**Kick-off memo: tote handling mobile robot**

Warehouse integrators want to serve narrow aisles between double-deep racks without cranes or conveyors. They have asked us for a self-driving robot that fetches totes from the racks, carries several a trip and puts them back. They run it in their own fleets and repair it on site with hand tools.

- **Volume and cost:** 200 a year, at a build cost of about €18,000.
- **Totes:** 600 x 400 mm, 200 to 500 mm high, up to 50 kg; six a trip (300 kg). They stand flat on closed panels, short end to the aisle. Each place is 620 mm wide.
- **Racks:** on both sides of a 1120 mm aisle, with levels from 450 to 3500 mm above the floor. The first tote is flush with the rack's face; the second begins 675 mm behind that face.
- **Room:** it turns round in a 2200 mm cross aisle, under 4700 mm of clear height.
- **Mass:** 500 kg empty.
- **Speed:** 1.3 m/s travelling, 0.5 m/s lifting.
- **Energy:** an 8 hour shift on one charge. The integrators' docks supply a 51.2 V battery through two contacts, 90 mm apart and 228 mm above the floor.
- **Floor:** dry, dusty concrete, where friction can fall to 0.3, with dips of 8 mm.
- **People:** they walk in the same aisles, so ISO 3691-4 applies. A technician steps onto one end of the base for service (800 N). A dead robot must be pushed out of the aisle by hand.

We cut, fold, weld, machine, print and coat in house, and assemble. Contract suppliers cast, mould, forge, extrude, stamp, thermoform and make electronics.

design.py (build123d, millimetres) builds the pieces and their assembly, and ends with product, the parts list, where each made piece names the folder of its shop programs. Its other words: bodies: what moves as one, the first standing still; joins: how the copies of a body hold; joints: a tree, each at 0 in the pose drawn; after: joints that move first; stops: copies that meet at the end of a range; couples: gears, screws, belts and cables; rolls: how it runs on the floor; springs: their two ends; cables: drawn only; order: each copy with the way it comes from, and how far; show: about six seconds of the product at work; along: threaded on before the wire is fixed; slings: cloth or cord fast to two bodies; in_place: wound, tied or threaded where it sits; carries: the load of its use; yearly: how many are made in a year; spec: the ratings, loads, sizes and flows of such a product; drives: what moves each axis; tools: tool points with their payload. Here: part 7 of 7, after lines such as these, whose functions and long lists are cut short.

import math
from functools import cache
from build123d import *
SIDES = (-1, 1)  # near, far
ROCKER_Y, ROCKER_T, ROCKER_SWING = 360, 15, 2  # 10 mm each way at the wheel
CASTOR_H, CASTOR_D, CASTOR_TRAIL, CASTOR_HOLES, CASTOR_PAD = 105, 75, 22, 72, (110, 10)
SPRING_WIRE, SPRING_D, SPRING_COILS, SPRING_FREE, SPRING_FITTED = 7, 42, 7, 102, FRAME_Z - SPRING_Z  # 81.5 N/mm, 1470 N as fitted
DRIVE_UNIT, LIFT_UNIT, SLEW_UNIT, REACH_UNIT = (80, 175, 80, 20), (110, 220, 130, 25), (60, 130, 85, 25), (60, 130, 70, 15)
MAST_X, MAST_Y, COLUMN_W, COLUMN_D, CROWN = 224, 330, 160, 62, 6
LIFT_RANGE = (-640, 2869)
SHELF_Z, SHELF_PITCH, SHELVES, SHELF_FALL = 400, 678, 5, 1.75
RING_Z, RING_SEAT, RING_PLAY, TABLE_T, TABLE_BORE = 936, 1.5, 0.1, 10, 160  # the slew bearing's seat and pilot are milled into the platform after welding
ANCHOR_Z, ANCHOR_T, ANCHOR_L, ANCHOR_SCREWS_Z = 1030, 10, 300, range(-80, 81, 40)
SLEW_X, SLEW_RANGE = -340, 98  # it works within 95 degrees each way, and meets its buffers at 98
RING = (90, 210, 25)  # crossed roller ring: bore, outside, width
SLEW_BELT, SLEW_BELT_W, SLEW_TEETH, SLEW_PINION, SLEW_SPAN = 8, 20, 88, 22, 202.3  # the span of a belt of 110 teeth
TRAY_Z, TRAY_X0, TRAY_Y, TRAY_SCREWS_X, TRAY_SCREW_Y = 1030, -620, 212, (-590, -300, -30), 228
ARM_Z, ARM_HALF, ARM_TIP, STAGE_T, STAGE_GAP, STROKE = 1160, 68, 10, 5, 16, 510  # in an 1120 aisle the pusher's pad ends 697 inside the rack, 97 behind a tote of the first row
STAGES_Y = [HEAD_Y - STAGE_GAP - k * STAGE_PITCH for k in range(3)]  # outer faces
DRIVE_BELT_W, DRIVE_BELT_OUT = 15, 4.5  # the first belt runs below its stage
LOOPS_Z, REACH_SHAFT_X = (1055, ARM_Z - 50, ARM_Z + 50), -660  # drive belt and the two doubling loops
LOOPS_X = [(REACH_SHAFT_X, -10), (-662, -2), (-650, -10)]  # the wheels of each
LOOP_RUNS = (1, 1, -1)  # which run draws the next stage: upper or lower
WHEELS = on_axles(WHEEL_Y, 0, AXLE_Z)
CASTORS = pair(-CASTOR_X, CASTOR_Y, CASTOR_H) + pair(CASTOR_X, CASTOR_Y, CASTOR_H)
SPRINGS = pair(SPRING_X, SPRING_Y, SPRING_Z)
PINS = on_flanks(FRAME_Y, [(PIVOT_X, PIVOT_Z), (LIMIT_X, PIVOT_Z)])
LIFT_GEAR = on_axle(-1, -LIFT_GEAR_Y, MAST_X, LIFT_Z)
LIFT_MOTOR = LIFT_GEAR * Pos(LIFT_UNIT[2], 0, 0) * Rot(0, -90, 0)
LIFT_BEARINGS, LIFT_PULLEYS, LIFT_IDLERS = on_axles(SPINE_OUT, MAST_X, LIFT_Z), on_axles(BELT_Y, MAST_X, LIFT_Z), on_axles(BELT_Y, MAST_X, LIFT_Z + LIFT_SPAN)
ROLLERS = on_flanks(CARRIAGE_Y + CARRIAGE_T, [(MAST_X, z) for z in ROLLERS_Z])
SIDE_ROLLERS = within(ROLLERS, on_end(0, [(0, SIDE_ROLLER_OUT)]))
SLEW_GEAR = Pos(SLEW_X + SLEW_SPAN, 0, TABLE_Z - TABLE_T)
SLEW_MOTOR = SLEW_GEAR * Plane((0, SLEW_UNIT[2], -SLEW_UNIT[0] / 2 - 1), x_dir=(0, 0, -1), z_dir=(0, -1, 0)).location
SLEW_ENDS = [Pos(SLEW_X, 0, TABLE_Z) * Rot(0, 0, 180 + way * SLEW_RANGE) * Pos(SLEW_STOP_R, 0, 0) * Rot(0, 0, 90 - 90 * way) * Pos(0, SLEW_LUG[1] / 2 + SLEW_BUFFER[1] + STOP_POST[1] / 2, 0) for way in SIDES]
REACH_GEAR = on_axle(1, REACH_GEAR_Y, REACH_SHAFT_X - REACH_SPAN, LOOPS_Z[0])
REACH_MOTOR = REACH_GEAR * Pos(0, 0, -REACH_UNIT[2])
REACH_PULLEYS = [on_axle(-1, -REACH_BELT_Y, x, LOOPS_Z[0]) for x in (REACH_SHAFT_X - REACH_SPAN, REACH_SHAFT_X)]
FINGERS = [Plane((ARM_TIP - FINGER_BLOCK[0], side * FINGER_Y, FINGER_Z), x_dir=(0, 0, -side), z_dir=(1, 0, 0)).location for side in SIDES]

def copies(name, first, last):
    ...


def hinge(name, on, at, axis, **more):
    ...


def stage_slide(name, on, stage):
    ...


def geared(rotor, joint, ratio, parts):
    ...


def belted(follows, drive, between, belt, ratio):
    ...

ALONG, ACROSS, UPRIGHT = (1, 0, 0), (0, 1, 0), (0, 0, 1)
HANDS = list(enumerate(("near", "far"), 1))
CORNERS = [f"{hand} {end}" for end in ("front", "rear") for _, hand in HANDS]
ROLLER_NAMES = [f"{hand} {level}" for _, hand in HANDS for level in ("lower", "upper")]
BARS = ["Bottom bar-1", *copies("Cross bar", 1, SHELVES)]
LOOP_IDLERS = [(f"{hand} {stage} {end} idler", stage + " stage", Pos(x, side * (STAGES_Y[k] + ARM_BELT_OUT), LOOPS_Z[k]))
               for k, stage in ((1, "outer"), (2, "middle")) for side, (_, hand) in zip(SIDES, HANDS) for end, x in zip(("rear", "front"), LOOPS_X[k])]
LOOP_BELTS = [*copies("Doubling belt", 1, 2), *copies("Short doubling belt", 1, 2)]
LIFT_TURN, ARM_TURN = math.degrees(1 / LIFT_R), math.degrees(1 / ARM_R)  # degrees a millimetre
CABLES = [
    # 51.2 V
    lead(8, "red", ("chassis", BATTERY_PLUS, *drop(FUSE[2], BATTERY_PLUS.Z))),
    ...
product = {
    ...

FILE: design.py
    "joints": [
        *[hinge(f"{hand} rocker", "chassis", PINS[2 * k - 2], ACROSS, range=[-ROCKER_SWING, ROCKER_SWING], holds_by="load") for k, hand in HANDS],
        *[hinge(f"{hand} {part}", f"{hand} rocker", WHEELS[k - 1], ACROSS) for k, hand in HANDS for part in ("wheel", "drive rotor")],
        *[hinge(f"{corner} swivel", "chassis", at, UPRIGHT) for corner, at in zip(CORNERS, CASTORS)],
        *[hinge(f"{corner} castor", f"{corner} swivel", at * Pos(CASTOR_TRAIL, 0, CASTOR_D / 2 - CASTOR_H), ACROSS) for corner, at in zip(CORNERS, CASTORS)],
        {"name": "lift", "type": "slide", "on": "chassis", "moves": "carriage", "at": [MAST_X, 0, ANCHOR_Z], "axis": [0, 0, 1], "range": list(LIFT_RANGE)},
        hinge("lift shaft", "chassis", LIFT_GEAR, ACROSS),
        hinge("lift rotor", "chassis", LIFT_MOTOR, ALONG),
        *[hinge(f"{hand} lift idler", "chassis", LIFT_IDLERS[k - 1], ACROSS) for k, hand in HANDS],
        *[hinge(f"{name} roller", "carriage", at * Pos(0, 0, 29), ACROSS) for name, at in zip(ROLLER_NAMES, ROLLERS)],
        *[hinge(f"{name} side roller", "carriage", at, ALONG) for name, at in zip(ROLLER_NAMES, SIDE_ROLLERS)],
        {"name": "slew", "type": "hinge", "on": "carriage", "moves": "head", "at": [SLEW_X, 0, RING_Z + RING[2] / 2], "axis": [0, 0, 1], "range": [-SLEW_RANGE, SLEW_RANGE]},
        hinge("slew pinion", "carriage", SLEW_GEAR, UPRIGHT),
        hinge("slew rotor", "carriage", SLEW_MOTOR, ACROSS),
        {**stage_slide("outer stage", "head", 0), "name": "reach", "after": {"slew": 90}},
        stage_slide("middle stage", "outer stage", 1),
        stage_slide("inner stage", "middle stage", 2),
        hinge("reach shaft", "head", REACH_PULLEYS[1], ACROSS),
        hinge("reach pinion", "head", REACH_GEAR, ACROSS),
        hinge("reach rotor", "head", REACH_MOTOR, ACROSS),
        *[hinge(f"{hand} arm idler", "head", Pos(LOOPS_X[0][1], side * (STAGES_Y[0] + DRIVE_BELT_OUT), LOOPS_Z[0]), ACROSS) for side, (_, hand) in zip(SIDES, HANDS)],
        *[hinge(name, stage, at, ACROSS) for name, stage, at in LOOP_IDLERS],
        *[hinge(f"{hand} finger", "inner stage", FINGERS[k - 1], (side, 0, 0), range=[0, 90]) for side, (k, hand) in zip(SIDES, HANDS)],
    ],
    "stops": [
        *[{"joint": f"{hand} rocker", "at": way * ROCKER_SWING, "between": [f"Rocker-{k}", f"Rocker pin-{2 * k}"]} for k, hand in HANDS for way in SIDES],
        {"joint": "lift", "at": LIFT_RANGE[0], "between": ["Guide roller-1", "Lift buffer-1"]},
        {"joint": "lift", "at": LIFT_RANGE[1], "between": ["Guide roller-2", "Lift buffer-3"]},
        *[{"joint": "slew", "at": way * SLEW_RANGE, "between": ["Slew lug-1", f"Slew buffer-{k}"]} for k, way in enumerate(SIDES, 1)],
        {"joint": "reach", "at": -1, "between": ["Outer stage-1", "Nose wall-1"]},
        {"joint": "reach", "at": STROKE, "between": ["Stage stop-1", "Rail block-1"]},
    ],
    "springs": [{"copy": f"Wheel spring-{k}", "from": [f"{hand} rocker", list(SPRINGS[k - 1].position)], "to": ["chassis", list(SPRINGS[k - 1].position + (0, 0, SPRING_FITTED))]} for k, hand in HANDS],
    "couples": [
        *[geared(f"{hand} drive rotor", f"{hand} wheel", DRIVE_UNIT[3], [f"Drive rotor-{k}", f"Wheel flange-{k}"]) for k, hand in HANDS],
        belted("lift shaft", "lift", ["Belt grip-1", "Lift pulley-1"], "Lift belt-1", LIFT_TURN),
        geared("lift rotor", "lift shaft", LIFT_UNIT[3], ["Lift rotor-1", "Lift quill-1"]),
        *[belted(f"{hand} lift idler", "lift shaft", [f"Lift idler-{k}", f"Lift pulley-{k}"], f"Lift belt-{k}", 1) for k, hand in HANDS],
        belted("slew pinion", "slew", ["Slew pinion-1", "Slew pulley-1"], "Slew belt-1", SLEW_TEETH / SLEW_PINION),
        geared("slew rotor", "slew pinion", SLEW_UNIT[3], ["Slew rotor-1", "Slew gear shaft-1"]),
        belted("reach shaft", "reach", ["Drive clamp-1", "Arm pulley-1"], "Arm belt-1", ARM_TURN),
        belted("reach pinion", "reach shaft", ["Reach pinion-1", "Reach pulley-1"], "Reach belt-1", 1),
        geared("reach rotor", "reach pinion", REACH_UNIT[3], ["Reach rotor-1", "Reach gear shaft-1"]),
        *[belted(f"{hand} arm idler", "reach shaft", [f"Drive idler-{k}", f"Arm pulley-{k}"], f"Arm belt-{k}", 1) for k, hand in HANDS],
        # One run of each doubling loop is anchored to the stage before, so the other draws the next stage out as far again.
        belted("near outer rear idler", "reach", ["Belt clamp-3", "Arm idler-1"], "Doubling belt-1", ARM_TURN),
        belted("middle stage", "near outer rear idler", ["Arm idler-1", "Long clamp-1"], "Doubling belt-1", 1 / ARM_TURN),
        belted("near middle rear idler", "middle stage", ["Belt clamp-5", "Arm idler-5"], "Short doubling belt-1", -ARM_TURN),
        belted("inner stage", "near middle rear idler", ["Arm idler-5", "Belt clamp-1"], "Short doubling belt-1", -1 / ARM_TURN),
        *[belted(name, "middle stage" if k < 4 else "inner stage", [f"{'Long' if k < 4 else 'Belt'} clamp-{1 + k // 2 % 2}", f"Arm idler-{1 + k}"], LOOP_BELTS[k // 2], LOOP_RUNS[1 + k // 4] * ARM_TURN)
          for k, (name, _, _) in enumerate(LOOP_IDLERS) if k % 4],
    ],
    "drives": [
        *[{"joint": f"{hand} wheel", "by": [f"Drive motor-{k}", f"Drive rotor-{k}"], "rated": 57, "peak": 170, "speed": 745, "brake": True} for k, hand in HANDS],  # held to 1.3 m/s
        {"joint": "lift", "by": ["Lift motor-1", "Lift rotor-1"], "rated": 2400, "peak": 4800, "speed": 576, "brake": True},
        {"joint": "slew", "by": ["Slew motor-1", "Slew rotor-1"], "rated": 90, "peak": 180, "speed": 90, "brake": True},
        {"joint": "reach", "by": ["Reach motor-1", "Reach rotor-1"], "rated": 1000, "peak": 1040, "speed": 333, "brake": True},  # what the arm belts' teeth bear; the tips move three times as fast, with a third of the force
        *[{"joint": f"{hand} finger", "by": [f"Finger servo-{k}", f"Servo shaft-{k}"], "rated": 0.5, "peak": 1.2, "speed": 180} for k, hand in HANDS],
    ],
    "tools": [{"on": "Fork tray-1", "at": [-290, 0, TRAY_Z], "payload_kg": 50}],
    "carries": [{"on": [tray], "newtons": 490} for tray in [*copies("Shelf tray", 1, 5), "Fork tray-1"]],
    "rolls": {"along": [-1, 0, 0], "wheels": [*[[f"{hand} wheel", f"Tyre-{k}"] for k, hand in HANDS], *[[f"{corner} castor", f"Castor wheels-{k}"] for k, corner in enumerate(CORNERS, 1)]]},
    "slings": [["Cable chain-1", "chassis", "carriage"]],  # a chain of links that rolls over in its loop; the buffers end the stroke, not the chain
    "cables": CABLES,
    "order": [
        {"put": ["Floor plate-1"]},
        {"put": copies("Spine", 1, 2), "from": [0, 0, 1], "travel": 160},
        {"put": ["Cross web-1"], "from": [0, 0, 1], "travel": 160},
        {"put": copies("Pedestal web", 1, 4), "from": [0, 0, 1], "travel": 160},
        {"put": copies("Outer rail", 1, 2), "from": [0, 0, 1], "travel": 160},
        {"put": [*copies("Front castor pad", 1, 2), *copies("Rear castor pad", 1, 2)], "from": [0, 0, 1], "travel": 80},
        {"put": copies("Spring bridge", 1, 2), "from": [0, 0, 1], "travel": 60},
        {"put": copies("Spring spigot", 3, 4), "from": [0, 0, 1], "travel": 30},
        {"put": ["Torque pin-1"], "from": [0, -1, 0], "travel": 20},
        {"put": copies("Bulkhead", 1, 2), "from": [0, 0, 1], "travel": 160},
        {"put": copies("Mast pad", 1, 2), "from": [0, 0, 1], "travel": 60},
        {"put": copies("End bar", 1, 2), "from": [0, 0, 1], "travel": 60},
        {"put": [*copies("Deck post", 1, 6), *copies("Hood post", 1, 4)], "from": [0, 0, 1], "travel": 160},
        {"put": [*copies("Deck bearer", 1, 6), "Tail bracket-1"], "from": [0, 0, 1], "travel": 30},
        {"group": "near rocker", "steps": [
            {"put": ["Rocker-1"]},
            {"put": ["Rocker boss-1"], "from": [0, -1, 0], "travel": 200},
            {"put": ["Spring seat-1"], "from": [0, -1, 0], "travel": 30},
            {"put": ["Spring spigot-1"], "from": [0, 0, -1], "travel": 30},
            {"put": ["Rocker bush-1"], "from": [0, -1, 0], "travel": 30},
            {"put": ["Rocker bush-2"], "from": [0, 1, 0], "travel": 30},
            {"put": ["Wheel gearbox-1", "Wheel flange-1", "Drive motor-1", "Drive rotor-1"], "from": [0, 1, 0], "travel": 70},
            {"put": copies("Wheel gearbox screw", 1, 8), "from": [0, 1, 0], "travel": 25},
            {"put": ["Wheel hub-1", "Tyre-1"], "from": [0, -1, 0], "travel": 30},
            {"put": copies("Wheel screw", 1, 6), "from": [0, -1, 0], "travel": 30},
            {"put": ["Wheel spring-1"], "from": [0, 0, 1], "travel": 20},
        ]},
        {"put": ["@near rocker"], "from": [0, 0, -1], "travel": 200},
        {"group": "far rocker", "steps": [
            {"put": ["Rocker-2"]},
            {"put": ["Rocker boss-2"], "from": [0, 1, 0], "travel": 200},
            {"put": ["Spring seat-2"], "from": [0, 1, 0], "travel": 30},
            {"put": ["Spring spigot-2"], "from": [0, 0, -1], "travel": 30},
            {"put": ["Rocker bush-3"], "from": [0, 1, 0], "travel": 30},
            {"put": ["Rocker bush-4"], "from": [0, -1, 0], "travel": 30},
            {"put": ["Wheel gearbox-2", "Wheel flange-2", "Drive motor-2", "Drive rotor-2"], "from": [0, -1, 0], "travel": 70},
            {"put": copies("Wheel gearbox screw", 9, 16), "from": [0, -1, 0], "travel": 25},
            {"put": ["Wheel hub-2", "Tyre-2"], "from": [0, 1, 0], "travel": 30},
            {"put": copies("Wheel screw", 7, 12), "from": [0, 1, 0], "travel": 30},
            {"put": ["Wheel spring-2"], "from": [0, 0, 1], "travel": 20},
        ]},
        {"put": ["@far rocker"], "from": [0, 0, -1], "travel": 200},
        # The pivot pin goes in first; the wheel is then jacked up against its spring until the limit pin passes.
        {"put": copies("Rocker pin", 1, 2), "from": [0, -1, 0], "travel": 220},
        {"put": copies("Rocker pin", 3, 4), "from": [0, 1, 0], "travel": 220},
        {"put": copies("Pin shim", 1, 2), "from": [0, 1, 0], "travel": 12},
        {"put": copies("Pin shim", 3, 4), "from": [0, -1, 0], "travel": 12},
        {"put": copies("Pin circlip", 1, 2), "from": [0, 1, 0], "travel": 12},
        {"put": copies("Pin circlip", 3, 4), "from": [0, -1, 0], "travel": 12},
        *[{"put": [f"Castor plate-{k}", f"Castor fork-{k}", f"Castor wheels-{k}"], "from": [0, 0, -1], "travel": 80} for k in range(1, 5)],
        {"put": copies("Castor screw", 1, 16), "from": [0, 0, -1], "travel": 21},
        {"put": ["Spine grommet-1"], "from": [0, -1, 0], "travel": 15},
        {"group": "lift drive", "steps": [
            {"put": ["Lift gearbox-1", "Lift quill-1", "Lift motor-1", "Lift rotor-1"]},
            {"put": ["Torque arm-1"], "from": [0, 1, 0], "travel": 10},
            {"put": copies("Lift gearbox screw", 1, 4), "from": [0, 1, 0], "travel": 30},
            {"put": ["Torque bush-1"], "from": [0, 1, 0], "travel": 15},
        ]},
        {"put": ["@lift drive"], "path": [[0, -22, 0], [0, 0, 150]]},
        {"put": ["Lift bearing-1", "Lift bearing race-1"], "path": [[0, -40, 0], [0, 0, 120]]},
        {"put": ["Lift bearing-2", "Lift bearing race-2"], "path": [[0, 40, 0], [0, 0, 120]]},
        {"put": copies("Lift bearing screw", 1, 2), "from": [0, -1, 0], "travel": 50},
        {"put": copies("Lift bearing screw", 3, 4), "from": [0, 1, 0], "travel": 50},
        {"put": copies("Lift bearing nut", 1, 2), "from": [0, 1, 0], "travel": 22},
        {"put": copies("Lift bearing nut", 3, 4), "from": [0, -1, 0], "travel": 22},
        {"put": copies("Lift pulley", 1, 2), "from": [0, 0, 1], "travel": 120},
        {"put": ["Lift shaft-1"], "from": [0, -1, 0], "travel": 900},
        {"put": ["Lift key-1"], "from": [0, -1, 0], "travel": 50},
        {"put": ["Lift key-3"], "from": [0, 1, 0], "travel": 50},
        {"put": ["Lift key-2"], "path": [[0, -46, 0], [0, 0, 60]]},
        {"put": copies("Lift pulley screw", 1, 3), "from": [0, 0, 1], "travel": 15},
        {"put": copies("Lift race screw", 1, 2), "from": [0, 0, 1], "travel": 11},
        {"group": "electrics", "steps": [
            {"put": ["Electrics plate-1"]},
            {"put": [*copies("Servo drive", 1, 3), "Controller-1", "Safety controller-1", "Converter-1", *copies("Contactor", 1, 2), "Precharge unit-1", "Bus block-1", "Braking resistor-1"], "from": [0, 0, 1], "travel": 60},
            {"put": copies("Case screw", 1, 22), "from": [0, 0, 1], "travel": 13},
            {"put": copies("Standoff", 1, 4), "from": [0, 0, 1], "travel": 10},
            {"put": ["Base board-1"], "from": [0, 0, 1], "travel": 20},
            {"put": copies("Board screw", 1, 4), "from": [0, 0, 1], "travel": 11},
        ]},
        {"put": ["@electrics"], "from": [0, 0, 1], "travel": 160},
        {"put": copies("Plate screw", 1, 4), "from": [0, 0, 1], "travel": 17},
        {"put": ["Main fuse-1", "Charge fuse-1", "Contactor-3", "Release supply-1"], "from": [0, 0, 1], "travel": 130},
        {"put": copies("Case screw", 23, 30), "from": [0, 0, 1], "travel": 13},
        {"put": [*copies("Contact bush", 1, 2), "Service socket-1", "Dock sensor-1", "Release switch-1"], "from": [0.9986, 0, 0.0523], "travel": 35},
        {"put": copies("Charge contact", 1, 2), "from": [0.9986, 0, 0.0523], "travel": 35},
        {"put": copies("Contact washer", 1, 2), "from": [-0.9986, 0, -0.0523], "travel": 32},
        {"put": [*copies("Contact nut", 1, 2), *copies("Panel nut", 6, 8)], "from": [-0.9986, 0, -0.0523], "travel": 32},
        {"put": ["Battery-1"], "from": [0, 0, 1], "travel": 240},
        {"put": copies("Battery screw", 1, 4), "from": [0, 0, 1], "travel": 17},
        {"put": ["Floor camera-1"], "from": [0, 0, 1], "travel": 150},
        {"put": copies("Sensor screw", 1, 2), "from": [0, 0, 1], "travel": 13},
        {"put": ["Scanner-1"], "from": [-1, 0, 0], "travel": 100},
        {"put": ["Scanner-2"], "from": [1, 0, 0], "travel": 100},
        {"put": copies("Scanner screw", 1, 2), "from": [-1, 0, 0], "travel": 15},
        {"put": copies("Scanner screw", 3, 4), "from": [1, 0, 0], "travel": 15},
        {"put": copies("Foot dowel", 1, 4), "from": [0, 0, 1], "travel": 30},
        {"put": copies("Foot shim", 1, 16), "from": [0, 0, 1], "travel": 10},

        {"group": "near column", "steps": [
            {"put": ["Near column-1"]},
            {"group": "near foot", "steps": [
                {"put": ["Column foot-1"]},
                {"put": ["Lift buffer-1"], "from": [0, 0, 1], "travel": 15},
            ]},
            {"put": ["@near foot"], "from": [0, 0, -1], "travel": 70},
            {"put": copies("Column screw", 1, 4), "from": [0, 0, -1], "travel": 45},
        ]},
        {"put": ["@near column"], "from": [0, 0, 1], "travel": 60},
        {"group": "far column", "steps": [
            {"put": ["Far column-1"]},
            {"group": "far foot", "steps": [
                {"put": ["Column foot-2"]},
                {"put": ["Lift buffer-2"], "from": [0, 0, 1], "travel": 15},
            ]},
            {"put": ["@far foot"], "from": [0, 0, -1], "travel": 70},
            {"put": copies("Column screw", 5, 8), "from": [0, 0, -1], "travel": 45},
        ]},
        {"put": ["@far column"], "from": [0, 0, 1], "travel": 60},
        {"put": copies("Foot screw", 1, 16), "from": [0, 0, 1], "travel": 35},
        {"put": ["Home switch-1"], "from": [0, 0, 1], "travel": 20},
        {"put": copies("Sensor screw", 3, 4), "from": [0, 0, 1], "travel": 13},
        *[step for k in range(1, SHELVES + 1) for step in (
            {"group": f"shelf {k}", "steps": [
                {"put": [BARS[k - 1]]},
                {"put": [f"Bar plate-{2 * k - 1}"], "from": [0, -1, 0], "travel": 10},
                {"put": [f"Bar plate-{2 * k}"], "from": [0, 1, 0], "travel": 10},
                *[{"put": copies("Bar rib", 4 * k - 7, 4 * k - 4), "from": [-1, 0, 0], "travel": 45}] * (k > 1),
                {"put": copies("Shelf arm", 2 * k - 1, 2 * k), "from": [0, 0, 1], "travel": 90},
                {"put": [f"Ridge bar-{k}"], "from": [0, 0, 1], "travel": 25},
                {"put": [f"Shelf tray-{k}"], "from": [0, 0, 1], "travel": 60},
                {"put": copies("Shelf screw", 2 * k - 1, 2 * k), "from": [0, 1, 0], "travel": 11},
                {"put": copies("Shelf screw", 2 * k + 9, 2 * k + 10), "from": [0, -1, 0], "travel": 11},
            ]},
            {"put": [f"@shelf {k}"], "from": [1, 0, 0], "travel": 160})],
        {"group": "top bar", "steps": [
            {"put": BARS[SHELVES:]},
            {"put": ["Bar plate-11"], "from": [0, -1, 0], "travel": 10},
            {"put": ["Bar plate-12"], "from": [0, 1, 0], "travel": 10},
            {"put": copies("Bar rib", 17, 20), "from": [-1, 0, 0], "travel": 45},
        ]},
        {"put": ["@top bar"], "from": [1, 0, 0], "travel": 160},
        {"put": copies("Bar shim", 1, 12), "from": [1, 0, 0], "travel": 80},
        {"put": copies("Bar screw", 1, 12), "from": [0, 1, 0], "travel": 17},
        {"put": copies("Bar screw", 13, 24), "from": [0, -1, 0], "travel": 17},
        {"group": "carriage", "steps": [
            {"put": ["Carriage beam-1"]},
            {"put": ["Platform plate-1"], "from": [-1, 0, 0], "travel": 30},
            {"put": copies("Platform side", 1, 2), "from": [0, 0, 1], "travel": 70},
            {"put": ["Platform front-1"], "from": [-1, 0, 0], "travel": 50},
            {"put": ["Platform cowl-1"], "from": [-1, 0, 0], "travel": 20},
            {"put": ["Carriage plate-1"], "from": [0, -1, 0], "travel": 20},
            {"put": ["Carriage plate-2"], "from": [0, 1, 0], "travel": 20},
            {"put": copies("Slew guard", 1, 2), "from": [0, 0, 1], "travel": 20},
            {"put": copies("Stop post", 1, 2), "from": [0, 0, 1], "travel": 60},
            {"put": ["Stop post-3"], "from": [0, 0, -1], "travel": 30},
            *[{"put": [f"Slew buffer-{k}"], "from": list(-Plane(at).y_dir), "travel": 12} for k, at in enumerate(SLEW_ENDS, 1)],
            *[{"put": [f"Roller stub-{k}", f"Guide roller-{k}", f"Side roller-{k}"], "from": list(Plane(at).z_dir), "travel": 20} for k, at in enumerate(ROLLERS, 1)],
            {"put": copies("Roller cap", 1, 2), "from": [0, 1, 0], "travel": 10},
            {"put": copies("Roller cap", 3, 4), "from": [0, -1, 0], "travel": 10},
            {"put": copies("Roller screw", 1, 8), "from": [0, 1, 0], "travel": 35},
            {"put": copies("Roller screw", 9, 16), "from": [0, -1, 0], "travel": 35},
            {"put": ["Chain arm-1"], "from": [0, -1, 0], "travel": 10},
            {"put": copies("Chain arm screw", 1, 2), "from": [0, -1, 0], "travel": 15},
            {"put": ["Slew outer ring-1", "Slew inner ring-1"], "from": [0, 0, 1], "travel": 50},
            {"put": copies("Outer ring screw", 1, 12), "from": [0, 0, 1], "travel": 30},
            {"put": ["Slew gearbox-1", "Slew gear shaft-1", "Slew motor-1", "Slew rotor-1"], "from": [0, 0, -1], "travel": 90},
            {"put": copies("Slew gearbox washer", 1, 4), "from": [0, 0, 1], "travel": 5},
            {"put": copies("Slew gearbox screw", 1, 4), "from": [0, 0, 1], "travel": 25},
            {"put": ["Slew pinion-1"], "from": [0, 0, 1], "travel": 50},
            {"put": ["Slew pinion screw-1"], "path": [[0, 40, 0], [0, 0, 80]]},
            {"put": ["Slew pulley-1"], "from": [0, 0, 1], "travel": 30},
            {"put": ["Slew belt-1"], "in_place": "wound"},
            {"group": "jack screw", "steps": [
                {"put": ["Jack screw-1"]},
                {"put": ["Jack nut-1"], "from": [1, 0, 0], "travel": 25},
            ]},
            {"put": ["@jack screw"], "from": [-1, 0, 0], "travel": 25},
            {"put": ["Fork drive-1"], "from": [0, 0, -1], "travel": 50},
            {"put": ["Home switch-2"], "from": [0, 0, 1], "travel": 50},
            {"put": copies("Sensor screw", 5, 6), "from": [0, 0, -1], "travel": 13},
            {"put": copies("Sensor screw", 7, 8), "from": [0, 0, 1], "travel": 13},
        ]},
        {"put": ["@carriage"], "from": [0, 0, 1], "travel": 3300},
        {"group": "near belt anchor", "steps": [
            {"put": ["Belt anchor-1"]},
            {"put": ["Belt grip-1"], "from": [1, 0, 0], "travel": 20},
            {"put": copies("Grip screw", 1, 16), "from": [-1, 0, 0], "travel": 21},
        ]},
        {"put": ["@near belt anchor"], "path": [[0, 0, 365], [0, 70, 0]]},
        {"group": "far belt anchor", "steps": [
            {"put": ["Belt anchor-2"]},
            {"put": ["Belt grip-2"], "from": [1, 0, 0], "travel": 20},
            {"put": copies("Grip screw", 17, 32), "from": [-1, 0, 0], "travel": 21},
        ]},
        {"put": ["@far belt anchor"], "path": [[0, 0, 365], [0, -70, 0]]},
        {"put": copies("Belt anchor washer", 1, 5), "from": [0, 1, 0], "travel": 40},
        {"put": copies("Belt anchor washer", 6, 10), "from": [0, -1, 0], "travel": 40},
        {"put": copies("Belt anchor screw", 1, 5), "from": [0, 1, 0], "travel": 30},
        {"put": copies("Belt anchor screw", 6, 10), "from": [0, -1, 0], "travel": 30},
        {"group": "top beam", "steps": [
            {"put": ["Tie tube-1"]},
            {"put": ["Cheek-1"], "from": [0, -1, 0], "travel": 20},
            {"put": ["Cheek-3"], "from": [0, 1, 0], "travel": 20},
            {"put": copies("Column cap", 1, 2), "from": [0, 0, -1], "travel": 20},
            {"put": ["Cheek-2"], "from": [0, -1, 0], "travel": 20},
            {"put": ["Cheek-4"], "from": [0, 1, 0], "travel": 20},
            {"put": copies("Lift buffer", 3, 4), "from": [0, 0, -1], "travel": 15},
            {"put": ["Lift idler-1", "Lift idler core-1"], "from": [0, 0, 1], "travel": 120},
            {"put": ["Lift idler-2", "Lift idler core-2"], "from": [0, 0, 1], "travel": 120},
            {"put": ["Idler axle-1"], "from": [0, -1, 0], "travel": 80},
            {"put": ["Idler axle-2"], "from": [0, 1, 0], "travel": 80},
            {"put": copies("Tension screw", 1, 4), "from": [0, 0, 1], "travel": 65},
        ]},
        {"put": ["@top beam"], "from": [0, 0, 1], "travel": 70},
        {"put": copies("Cap plate screw", 1, 8), "from": [0, 0, 1], "travel": 40},
        {"put": copies("Lift belt", 1, 2), "in_place": "threaded"},
        *[step for side, (k, hand) in zip(SIDES, HANDS) for step in (
            {"group": f"{hand} belt switch", "steps": [
                {"put": [f"Switch bracket-{k}"]},
                {"put": [f"Belt switch-{k}"], "from": [1, 0, 0], "travel": 10},
                {"put": copies("Belt switch screw", 2 * k - 1, 2 * k), "from": [1, 0, 0], "travel": 11},
            ]},
            {"put": [f"@{hand} belt switch"], "from": [-1, 0, 0], "travel": 90},
            {"put": copies("Switch bracket screw", 2 * k - 1, 2 * k), "from": [0, -side, 0], "travel": 15})],
        {"put": ["Top limit-1"], "from": [0, 1, 0], "travel": 20},
        {"put": copies("Top limit screw", 1, 2), "from": [0, 1, 0], "travel": 15},
        {"group": "head", "steps": [
            {"put": ["Head base-1"]},
            {"put": copies("Wall dowel", 1, 2), "from": [0, -1, 0], "travel": 12},
            {"put": copies("Wall dowel", 3, 4), "from": [0, 1, 0], "travel": 12},
            {"put": ["Slew lug-1"], "from": [0, 0, -1], "travel": 10},
            {"put": copies("Lug screw", 1, 2), "from": [0, 0, 1], "travel": 30},
            {"put": ["Motor bracket-1"], "from": [0, 0, 1], "travel": 10},
            {"put": copies("Motor bracket washer", 1, 2), "from": [0, 0, -1], "travel": 5},
            {"put": copies("Motor bracket screw", 1, 2), "from": [0, 0, -1], "travel": 25},
            {"put": ["Reach gearbox-1", "Reach gear shaft-1", "Reach motor-1", "Reach rotor-1"], "from": [0, -1, 0], "travel": 70},
            {"put": copies("Reach gearbox screw", 1, 4), "from": [0, 1, 0], "travel": 21},
            {"put": ["Reach pinion-1"], "from": [0, 1, 0], "travel": 50},
            {"put": ["Reach pinion screw-1"], "from": [0, 0, 1], "travel": 11},
            {"put": ["Rack camera-1", "Home switch-3", *copies("Tote sensor", 1, 2)], "from": [0, 0, 1], "travel": 30},
            {"put": copies("Head unit screw", 1, 8), "from": [0, 0, 1], "travel": 13},
            {"put": ["Slip ring-1", "Slip ring shaft-1"], "from": [0, 0, 1], "travel": 100},
            {"put": copies("Slip ring screw", 1, 2), "from": [0, 0, 1], "travel": 15},
            {"put": ["Cable clip-5"], "from": [0, 0, 1], "travel": 10},
            {"put": ["Clip screw-6"], "from": [0, 0, 1], "travel": 11},
            {"put": ["Fork tray-1"], "from": [0, 0, 1], "travel": 40},
            {"put": ["Near belt guard-1", "Far belt guard-1"], "from": [0, 0, 1], "travel": 40},
            {"put": copies("Tray screw", 1, 6), "from": [0, 0, 1], "travel": 17},
            {"group": "near head wall", "steps": [
                {"put": ["Head wall-1"]},
                {"put": ["Drive idler core-1", "Drive idler-1"], "from": [0, 1, 0], "travel": 20},
                {"put": ["Idler nut-1"], "from": [0, -1, 0], "travel": 17},
                {"put": ["Clamp spacer-1"], "from": [0, 1, 0], "travel": 20},
                {"put": ["Belt clamp-3"], "from": [0, 1, 0], "travel": 20},
                {"put": copies("Anchor screw", 1, 2), "from": [0, -1, 0], "travel": 45},
            ]},
            {"put": ["@near head wall"], "from": [0, -1, 0], "travel": 70},
            {"put": copies("Wall screw", 1, 5), "from": [0, -1, 0], "travel": 21},
            {"group": "reach shaft", "steps": [
                {"put": ["Far reach shaft-1"]},
                {"put": ["Reach key-2"], "from": [0, 0, 1], "travel": 8},
                {"put": ["Reach pulley-1"], "from": [0, -1, 0], "travel": 100},
                {"group": "shaft bracket", "steps": [
                    {"put": ["Shaft bracket-1"]},
                    {"put": ["Reach bearing-3", "Reach bearing race-3"], "from": [0, 1, 0], "travel": 25},
                    {"put": copies("Reach bearing screw", 5, 6), "from": [0, 1, 0], "travel": 17},
                ]},
                {"put": ["@shaft bracket"], "from": [0, 1, 0], "travel": 200},
                {"put": ["Coupling-1"], "from": [0, -1, 0], "travel": 40},
                {"put": ["Near reach shaft-1"], "from": [0, -1, 0], "travel": 30},
                {"put": copies("Coupling screw", 1, 2), "from": [0, 0, 1], "travel": 17},
                {"put": ["Reach key-1", "Reach key-3"], "from": [0, 0, 1], "travel": 8},
                {"put": ["Arm pulley-1"], "from": [0, -1, 0], "travel": 60},
                {"put": ["Arm pulley-2"], "from": [0, 1, 0], "travel": 60},
                {"put": copies("Reach pulley screw", 1, 3), "from": [0, 0, 1], "travel": 10},
            ]},
            {"put": ["@reach shaft"], "path": [[0, 30, 0], [0, 0, 150]]},
            {"put": copies("Shaft bracket screw", 1, 2), "from": [0, 0, 1], "travel": 21},
            {"group": "far head wall", "steps": [
                {"put": ["Head wall-2"]},
                {"put": ["Drive idler core-2", "Drive idler-2"], "from": [0, -1, 0], "travel": 20},
                {"put": ["Idler nut-2"], "from": [0, 1, 0], "travel": 17},
                {"put": ["Clamp spacer-2"], "from": [0, -1, 0], "travel": 20},
                {"put": ["Belt clamp-4"], "from": [0, -1, 0], "travel": 20},
                {"put": copies("Anchor screw", 3, 4), "from": [0, 1, 0], "travel": 45},
            ]},
            {"put": ["@far head wall"], "from": [0, 1, 0], "travel": 70},
            {"put": copies("Wall screw", 6, 10), "from": [0, 1, 0], "travel": 21},
            {"put": ["Reach bearing-1", "Reach bearing race-1"], "from": [0, -1, 0], "travel": 25},
            {"put": ["Reach bearing-2", "Reach bearing race-2"], "from": [0, 1, 0], "travel": 25},
            {"put": copies("Reach bearing screw", 1, 2), "from": [0, -1, 0], "travel": 17},
            {"put": copies("Reach bearing screw", 3, 4), "from": [0, 1, 0], "travel": 17},
            {"put": ["Reach race screw-1"], "from": [-0.7071, 0, 0.7071], "travel": 9},
            {"put": copies("Reach race screw", 2, 3), "from": [0.7071, 0, 0.7071], "travel": 9},
            {"put": ["Reach belt-1"], "in_place": "wound"},
            {"group": "arms", "steps": [
                {"put": ["Pusher-1"]},
                {"put": ["Pusher pad-1"], "from": [1, 0, 0], "travel": 10},
                {"put": copies("Pusher pad screw", 1, 2), "from": [1, 0, 0], "travel": 25},
                {"put": ["Inner stage-1"], "from": [0, -1, 0], "travel": 10},
                {"put": ["Inner stage-2"], "from": [0, 1, 0], "travel": 10},
                {"put": copies("Tie screw", 9, 10), "from": [0, -1, 0], "travel": 21},
                {"put": copies("Tie screw", 11, 12), "from": [0, 1, 0], "travel": 21},
                {"put": ["Stage grommet-1"], "from": [0, -1, 0], "travel": 10},
                {"put": ["Stage grommet-2"], "from": [0, 1, 0], "travel": 10},
                {"put": ["Rail-5"], "from": [0, -1, 0], "travel": 15},
                {"put": copies("Rail screw", 69, 85), "from": [0, -1, 0], "travel": 15},
                {"put": ["Stage stop-5"], "from": [0, -1, 0], "travel": 8},
                {"put": ["Stop screw-5"], "from": [0, -1, 0], "travel": 19},
                {"put": ["Belt clamp-1"], "from": [0, -1, 0], "travel": 20},
                {"put": copies("Clamp screw", 5, 6), "from": [0, 1, 0], "travel": 21},
                {"put": ["Rail-6"], "from": [0, 1, 0], "travel": 15},
                {"put": copies("Rail screw", 86, 102), "from": [0, 1, 0], "travel": 15},
                {"put": ["Stage stop-6"], "from": [0, 1, 0], "travel": 8},
                {"put": ["Stop screw-6"], "from": [0, 1, 0], "travel": 19},
                {"put": ["Belt clamp-2"], "from": [0, 1, 0], "travel": 20},
                {"put": copies("Clamp screw", 7, 8), "from": [0, -1, 0], "travel": 21},
                {"put": ["Rail block-9", "Rail block-11"], "from": [1, 0, 0], "travel": 200},
                {"put": ["Rail block-10", "Rail block-12"], "from": [1, 0, 0], "travel": 50},
                {"group": "near finger", "steps": [
                    {"put": ["Finger block-1"]},
                    {"put": ["Finger bush-1"], "from": [-1, 0, 0], "travel": 12},
                    {"put": ["Finger bush-2"], "from": [1, 0, 0], "travel": 12},
                    {"put": ["Finger shaft-1"], "from": [-1, 0, 0], "travel": 45},
                    {"put": ["Finger shim-1"], "from": [1, 0, 0], "travel": 15},
                    {"put": ["Finger-1"], "from": [1, 0, 0], "travel": 15},
                    {"put": ["Finger pin-1"], "from": [0, -1, 0], "travel": 26},
                    {"put": ["Finger servo-1", "Servo shaft-1"], "from": [-1, 0, 0], "travel": 15},
                    {"put": ["Finger set screw-1"], "from": [0, -1, 0], "travel": 9},
                ]},
                {"put": ["@near finger"], "from": [0, -1, 0], "travel": 30},
                {"group": "far finger", "steps": [
                    {"put": ["Finger block-2"]},
                    {"put": ["Finger bush-3"], "from": [-1, 0, 0], "travel": 12},
                    {"put": ["Finger bush-4"], "from": [1, 0, 0], "travel": 12},
                    {"put": ["Finger shaft-2"], "from": [-1, 0, 0], "travel": 45},
                    {"put": ["Finger shim-2"], "from": [1, 0, 0], "travel": 15},
                    {"put": ["Finger-2"], "from": [1, 0, 0], "travel": 15},
                    {"put": ["Finger pin-2"], "from": [0, -1, 0], "travel": 26},
                    {"put": ["Finger servo-2", "Servo shaft-2"], "from": [-1, 0, 0], "travel": 15},
                    {"put": ["Finger set screw-2"], "from": [0, 1, 0], "travel": 9},
                ]},
                {"put": ["@far finger"], "from": [0, 1, 0], "travel": 30},
                {"put": copies("Finger block screw", 1, 2), "from": [0, 1, 0], "travel": 21},
                {"put": copies("Finger block screw", 3, 4), "from": [0, -1, 0], "travel": 21},
                {"put": copies("Servo screw", 1, 2), "from": [0, -1, 0], "travel": 21},
                {"put": copies("Servo screw", 3, 4), "from": [0, 1, 0], "travel": 21},
                {"put": ["Cord clip-1", "Cord socket-1"], "from": [-1, 0, 0], "travel": 10},
                {"put": copies("Cord socket screw", 1, 2), "from": [-1, 0, 0], "travel": 17},
                {"put": copies("Cable clip", 1, 2), "from": [0, -1, 0], "travel": 10},
                {"put": copies("Cable clip", 3, 4), "from": [0, 1, 0], "travel": 10},
                {"put": ["Clip screw-1"], "from": [-1, 0, 0], "travel": 11},
                {"put": copies("Clip screw", 2, 3), "from": [0, -1, 0], "travel": 11},
                {"put": copies("Clip screw", 4, 5), "from": [0, 1, 0], "travel": 11},
                {"group": "near middle stage", "steps": [
                    {"put": ["Middle stage-1"]},
                    {"put": ["Arm idler core-5", "Arm idler-5"], "from": [0, 1, 0], "travel": 20},
                    {"put": ["Arm idler core-6", "Arm idler-6"], "from": [0, 1, 0], "travel": 20},
                    {"put": copies("Idler nut", 7, 8), "from": [0, -1, 0], "travel": 17},
                    {"put": ["Rail-3"], "from": [0, -1, 0], "travel": 15},
                    {"put": copies("Rail screw", 35, 51), "from": [0, -1, 0], "travel": 15},
                    {"put": ["Stage stop-3"], "from": [0, -1, 0], "travel": 8},
                    {"put": ["Stop screw-3"], "from": [0, -1, 0], "travel": 19},
                    {"put": ["Long clamp-1"], "from": [0, -1, 0], "travel": 20},
                    {"put": copies("Clamp screw", 1, 2), "from": [0, 1, 0], "travel": 21},
                ]},
                {"put": ["@near middle stage"], "from": [0, -1, 0], "travel": 70},
                {"group": "far middle stage", "steps": [
                    {"put": ["Middle stage-2"]},
                    {"put": ["Arm idler core-7", "Arm idler-7"], "from": [0, -1, 0], "travel": 20},
                    {"put": ["Arm idler core-8", "Arm idler-8"], "from": [0, -1, 0], "travel": 20},
                    {"put": copies("Idler nut", 9, 10), "from": [0, 1, 0], "travel": 17},
                    {"put": ["Rail-4"], "from": [0, 1, 0], "travel": 15},
                    {"put": copies("Rail screw", 52, 68), "from": [0, 1, 0], "travel": 15},
                    {"put": ["Stage stop-4"], "from": [0, 1, 0], "travel": 8},
                    {"put": ["Stop screw-4"], "from": [0, 1, 0], "travel": 19},
                    {"put": ["Long clamp-2"], "from": [0, 1, 0], "travel": 20},
                    {"put": copies("Clamp screw", 3, 4), "from": [0, -1, 0], "travel": 21},
                ]},
                {"put": ["@far middle stage"], "from": [0, 1, 0], "travel": 70},
                {"put": copies("Block screw", 17, 24), "from": [0, -1, 0], "travel": 13},
                {"put": copies("Block screw", 25, 32), "from": [0, 1, 0], "travel": 13},
                {"put": ["Rail block-5", "Rail block-7"], "from": [1, 0, 0], "travel": 200},
                {"put": ["Rail block-6", "Rail block-8"], "from": [1, 0, 0], "travel": 50},
                {"put": ["Middle tie-1"], "from": [-1, 0, 0], "travel": 30},
                {"put": copies("Tie screw", 5, 6), "from": [0, -1, 0], "travel": 21},
                {"put": copies("Tie screw", 7, 8), "from": [0, 1, 0], "travel": 21},
                {"group": "near outer stage", "steps": [
                    {"put": ["Outer stage-1"]},
                    {"put": ["Arm idler core-1", "Arm idler-1"], "from": [0, 1, 0], "travel": 20},
                    {"put": ["Arm idler core-2", "Arm idler-2"], "from": [0, 1, 0], "travel": 20},
                    {"put": copies("Idler nut", 3, 4), "from": [0, -1, 0], "travel": 17},
                    {"put": ["Rail-1"], "from": [0, -1, 0], "travel": 15},
                    {"put": copies("Rail screw", 1, 17), "from": [0, -1, 0], "travel": 15},
                    {"put": ["Stage stop-1"], "from": [0, -1, 0], "travel": 8},
                    {"put": ["Stop screw-1"], "from": [0, -1, 0], "travel": 19},
                    {"put": ["Drive clamp-1"], "from": [0, -1, 0], "travel": 20},
                    {"put": copies("Drive clamp screw", 1, 4), "from": [0, -1, 0], "travel": 21},
                ]},
                {"put": ["@near outer stage"], "from": [0, -1, 0], "travel": 70},
                {"group": "far outer stage", "steps": [
                    {"put": ["Outer stage-2"]},
                    {"put": ["Arm idler core-3", "Arm idler-3"], "from": [0, -1, 0], "travel": 20},
                    {"put": ["Arm idler core-4", "Arm idler-4"], "from": [0, -1, 0], "travel": 20},
                    {"put": copies("Idler nut", 5, 6), "from": [0, 1, 0], "travel": 17},
                    {"put": ["Rail-2"], "from": [0, 1, 0], "travel": 15},
                    {"put": copies("Rail screw", 18, 34), "from": [0, 1, 0], "travel": 15},
                    {"put": ["Stage stop-2"], "from": [0, 1, 0], "travel": 8},
                    {"put": ["Stop screw-2"], "from": [0, 1, 0], "travel": 19},
                    {"put": ["Drive clamp-2"], "from": [0, 1, 0], "travel": 20},
                    {"put": copies("Drive clamp screw", 5, 8), "from": [0, 1, 0], "travel": 21},
                ]},
                {"put": ["@far outer stage"], "from": [0, 1, 0], "travel": 70},
                {"put": copies("Block screw", 1, 8), "from": [0, -1, 0], "travel": 13},
                {"put": copies("Block screw", 9, 16), "from": [0, 1, 0], "travel": 13},
                {"put": ["Rail block-1", "Rail block-3"], "from": [1, 0, 0], "travel": 200},
                {"put": ["Rail block-2", "Rail block-4"], "from": [1, 0, 0], "travel": 50},
                {"put": ["Outer tie-1"], "from": [0, 0, 1], "travel": 110},
                {"put": copies("Tie screw", 1, 2), "from": [0, -1, 0], "travel": 21},
                {"put": copies("Tie screw", 3, 4), "from": [0, 1, 0], "travel": 21},
                {"put": copies("Clamp spacer", 3, 4), "from": [0, 0, 1], "travel": 30},
                {"put": copies("Belt clamp", 5, 6), "from": [0, 0, 1], "travel": 40},
                {"put": copies("Anchor screw", 5, 6), "from": [0, -1, 0], "travel": 45},
                {"put": copies("Anchor screw", 7, 8), "from": [0, 1, 0], "travel": 45},
                {"put": copies("Short doubling belt", 1, 2), "in_place": "threaded"},
            ]},
            {"put": ["@arms"], "from": [0, 0, 1], "travel": 300},
            {"put": copies("Wall block screw", 1, 8), "from": [0, -1, 0], "travel": 15},
            {"put": copies("Wall block screw", 9, 16), "from": [0, 1, 0], "travel": 15},
            {"put": copies("Doubling belt", 1, 2), "in_place": "threaded"},
            # With the first stage run out 26, the whole slot of each drive clamp stands in its wall's window, and the belt's ends are laid in from outside.
            {"put": copies("Arm belt", 1, 2), "in_place": "threaded"},
            {"put": ["Belt keeper-1"], "from": [0, -1, 0], "travel": 30},
            {"put": ["Belt keeper-2"], "from": [0, 1, 0], "travel": 30},
            {"put": copies("Keeper screw", 1, 2), "from": [0, -1, 0], "travel": 20},
            {"put": copies("Keeper screw", 3, 4), "from": [0, 1, 0], "travel": 20},
            {"group": "near belt lid", "steps": [
                {"put": ["Near belt lid-1"]},
                {"put": copies("Belt lid nut", 1, 3), "from": [0, -1, 0], "travel": 5},
            ]},
            {"put": ["@near belt lid"], "from": [-1, 0, 0], "travel": 620},
            {"group": "far belt lid", "steps": [
                {"put": ["Far belt lid-1"]},
                {"put": copies("Belt lid nut", 4, 6), "from": [0, 1, 0], "travel": 5},
            ]},
            {"put": ["@far belt lid"], "from": [-1, 0, 0], "travel": 620},
            {"group": "nose wall", "steps": [
                {"put": ["Nose wall-1"]},
                {"put": copies("Nose wall nut", 1, 2), "from": [0, 1, 0], "travel": 5},
                {"put": copies("Nose wall nut", 3, 4), "from": [0, -1, 0], "travel": 5},
                {"put": copies("Nose wall nut", 5, 6), "from": [0, 0, -1], "travel": 5},
                {"put": [*copies("Nose wall nut", 7, 8), *copies("Nose wall nut", 11, 12)], "from": [1, 0, 0], "travel": 5},
                {"put": [*copies("Nose wall nut", 9, 10), *copies("Nose wall nut", 13, 14)], "from": [-1, 0, 0], "travel": 5},
                {"put": copies("Fork board nut", 1, 4), "from": [1, 0, 0], "travel": 5},
                {"put": ["Fork drive-2", "Cord reel-1"], "from": [-1, 0, 0], "travel": 20},
                {"put": copies("Head unit screw", 9, 12), "from": [-1, 0, 0], "travel": 13},
                {"put": ["Fork camera-1"], "from": [1, 0, 0], "travel": 20},
                {"put": copies("Head unit screw", 13, 14), "from": [1, 0, 0], "travel": 13},
                {"put": copies("Standoff", 5, 8), "from": [-1, 0, 0], "travel": 10},
                {"put": ["Fork board-1"], "from": [-1, 0, 0], "travel": 20},
                {"put": copies("Board screw", 5, 8), "from": [-1, 0, 0], "travel": 11},
            ]},
            {"put": ["@nose wall"], "from": [-1, 0, 0], "travel": 60},
            {"put": copies("Nose wall screw", 1, 2), "from": [0, -1, 0], "travel": 15},
            {"put": copies("Nose wall screw", 3, 4), "from": [0, 1, 0], "travel": 15},
            {"put": ["Shaft guard-1"], "from": [1, 0, 0], "travel": 820},
            {"put": copies("Shaft guard screw", 1, 2), "from": [1, 0, 0], "travel": 13},
            {"put": copies("Belt lid screw", 1, 3), "from": [0, 1, 0], "travel": 13},
            {"put": copies("Belt lid screw", 4, 6), "from": [0, -1, 0], "travel": 13},
            {"put": ["Near side cover-1"], "from": [0, -1, 0], "travel": 50},
            {"put": ["Far side cover-1"], "from": [0, 1, 0], "travel": 50},
            {"put": copies("Side cover screw", 1, 4), "from": [0, -1, 0], "travel": 13},
            {"put": copies("Side cover screw", 5, 8), "from": [0, 1, 0], "travel": 13},
            {"put": ["Nose cap-1"], "from": [0, 0, 1], "travel": 120},
            {"put": copies("Nose cap screw", 1, 2), "from": [0, 0, 1], "travel": 13},
            {"put": ["Band-1"], "from": [-1, 0, 0], "travel": 850},
            {"put": copies("Band screw", 1, 8), "from": [0, 0, -1], "travel": 15},
        ]},
        {"put": ["@head"], "from": [0, 0, 1], "travel": 100},
        {"put": copies("Inner ring screw", 1, 12), "from": [0, 0, -1], "travel": 90},
        {"put": ["Slip ring fork-1"], "from": [0, 0, -1], "travel": 90},
        {"put": copies("Slip ring screw", 3, 4), "from": [0, 0, -1], "travel": 90},
        {"put": ["Duct-1"], "from": [1, 0, 0], "travel": 20},
        {"put": copies("Duct screw", 1, 5), "from": [1, 0, 0], "travel": 65},
        {"group": "chain guide", "steps": [
            {"put": ["Chain guide-1"]},
            {"put": copies("Chain nut", 1, 4), "from": [1, 0, 0], "travel": 5},
        ]},
        {"put": ["@chain guide"], "from": [-1, 0, 0], "travel": 20},
        {"put": copies("Chain guide screw", 1, 4), "from": [-1, 0, 0], "travel": 11},
        {"put": ["Cable chain-1"], "path": [[-40, 0, 0], [0, 120, 0]]},
        {"put": copies("Chain screw", 1, 4), "from": [-1, 0, 0], "travel": 17},
        {"put": copies("Chain box", 1, 2), "from": [0, 0, 1], "travel": 110},
        {"put": copies("Chain box screw", 1, 4), "from": [-1, 0, 0], "travel": 36},
        {"group": "soffit", "steps": [
            {"put": ["Soffit-1"]},
            {"put": copies("Soffit nut", 1, 4), "from": [1, 0, 0], "travel": 5},
        ]},
        {"put": ["@soffit"], "from": [0, 0, -1], "travel": 100},
        {"put": copies("Soffit screw", 1, 4), "from": [0, 0, -1], "travel": 11},
        {"group": "top cover", "steps": [
            {"put": ["Top cover-1"]},
            {"put": ["Lamp-1"], "from": [-1, 0, 0], "travel": 40},
            {"put": ["Panel nut-10"], "from": [1, 0, 0], "travel": 32},
        ]},
        {"put": ["@top cover"], "from": [0, 0, 1], "travel": 140},
        {"put": copies("Top cover screw", 1, 4), "from": [0, 0, 1], "travel": 11},
        {"put": copies("Top front screw", 1, 4), "from": [-1, 0, 0], "travel": 13},
        {"group": "nose apron", "steps": [
            {"put": ["Apron-1"]},
            {"put": ["Ledge-1"], "from": [0, 0, 1], "travel": 10},
        ]},
        {"put": ["@nose apron"], "from": [-1, 0, 0], "travel": 200},
        {"group": "tail apron", "steps": [
            {"put": ["Apron-2"]},
            {"put": ["Ledge-2"], "from": [0, 0, 1], "travel": 10},
        ]},
        {"put": ["@tail apron"], "from": [1, 0, 0], "travel": 200},
        {"put": copies("Apron screw", 1, 4), "from": [-1, 0, 0], "travel": 15},
        {"put": copies("Apron screw", 5, 8), "from": [1, 0, 0], "travel": 15},
        {"put": ["Deck plate-1"], "from": [0, 0, 1], "travel": 60},
        {"group": "deck", "steps": [
            {"put": ["Deck-1"]},
            {"put": ["Antenna-1"], "from": [0, 0, 1], "travel": 25},
            {"put": ["Panel nut-9"], "from": [0, 0, -1], "travel": 20},
        ]},
        {"put": ["@deck"], "path": [[0, 0, 10], [-1100, 0, 0]]},
        {"put": copies("Cover sleeve", 1, 6), "from": [0, 0, 1], "travel": 8},
        {"put": copies("Cover washer", 1, 6), "from": [0, 0, 1], "travel": 8},
        {"put": copies("Deck screw", 1, 6), "from": [0, 0, 1], "travel": 21},
        {"group": "hood", "steps": [
            {"put": ["Hood-1"]},
            {"put": ["Button plate-1"], "from": [0, -0.4226, 0.9063], "travel": 5},
            {"put": ["Power button-1"], "from": [0, -0.4226, 0.9063], "travel": 35},
            {"put": copies("Push button", 1, 2), "from": [0, -0.4226, 0.9063], "travel": 35},
            {"put": ["Stop legend-1"], "from": [0, -0.4226, 0.9063], "travel": 5},
            {"put": ["Stop button-1"], "from": [0, -0.4226, 0.9063], "travel": 30},
            {"put": ["Antenna-2"], "from": [0, -0.4226, 0.9063], "travel": 25},
            {"put": copies("Panel nut", 1, 5), "from": [0, 0.4226, -0.9063], "travel": 32},
            {"put": ["Stop contacts-1"], "from": [0, 0.4226, -0.9063], "travel": 12},
        ]},
        {"put": ["@hood"], "path": [[15, 0, 0], [0, 0, 10], [635, 0, 0]]},
        {"put": copies("Cover sleeve", 7, 10), "from": [0, 0, 1], "travel": 8},
        {"put": copies("Cover washer", 7, 10), "from": [0, 0, 1], "travel": 8},
        {"put": copies("Hood screw", 1, 4), "from": [0, 0, 1], "travel": 17},
        {"put": ["Fascia-1"], "from": [-1, 0, 0], "travel": 200},
        {"put": copies("Fascia screw", 1, 3), "from": [-1, 0, 0], "travel": 13},
        {"put": ["Near skirt-1"], "from": [0, -1, 0], "travel": 50},
        {"put": ["Far skirt-1"], "from": [0, 1, 0], "travel": 50},
        {"put": copies("Skirt screw", 1, 12), "from": [0, 0, -1], "travel": 13},
        {"put": ["Front edge-1"], "from": [-1, 0, 0], "travel": 220},
        {"put": ["Rear edge-1"], "from": [1, 0, 0], "travel": 160},
    ],
    "show": [
        {"move": {"roll": 600, "lift": 1500}, "seconds": 1.5},
        {"move": {"slew": -90}, "seconds": 0.7},
        {"move": {"reach": STROKE}, "seconds": 0.9},
        {"move": {"near finger": 90, "far finger": 90}, "seconds": 0.3},
        {"move": {"reach": 0}, "seconds": 0.9},
        {"move": {"slew": 0, "lift": SHELF_Z + 2 * SHELF_PITCH - TRAY_Z + 6}, "seconds": 0.9},
        {"move": {"reach": 280}, "seconds": 0.6},
        {"move": {"near finger": 0, "far finger": 0}, "seconds": 0.3},
        {"move": {"reach": 0}, "seconds": 0.6},
    ],
    "spec": {"size": [1700, 1000, 4240], "grams": 500000, "volts": 51.2, "run_hours": 8},
}
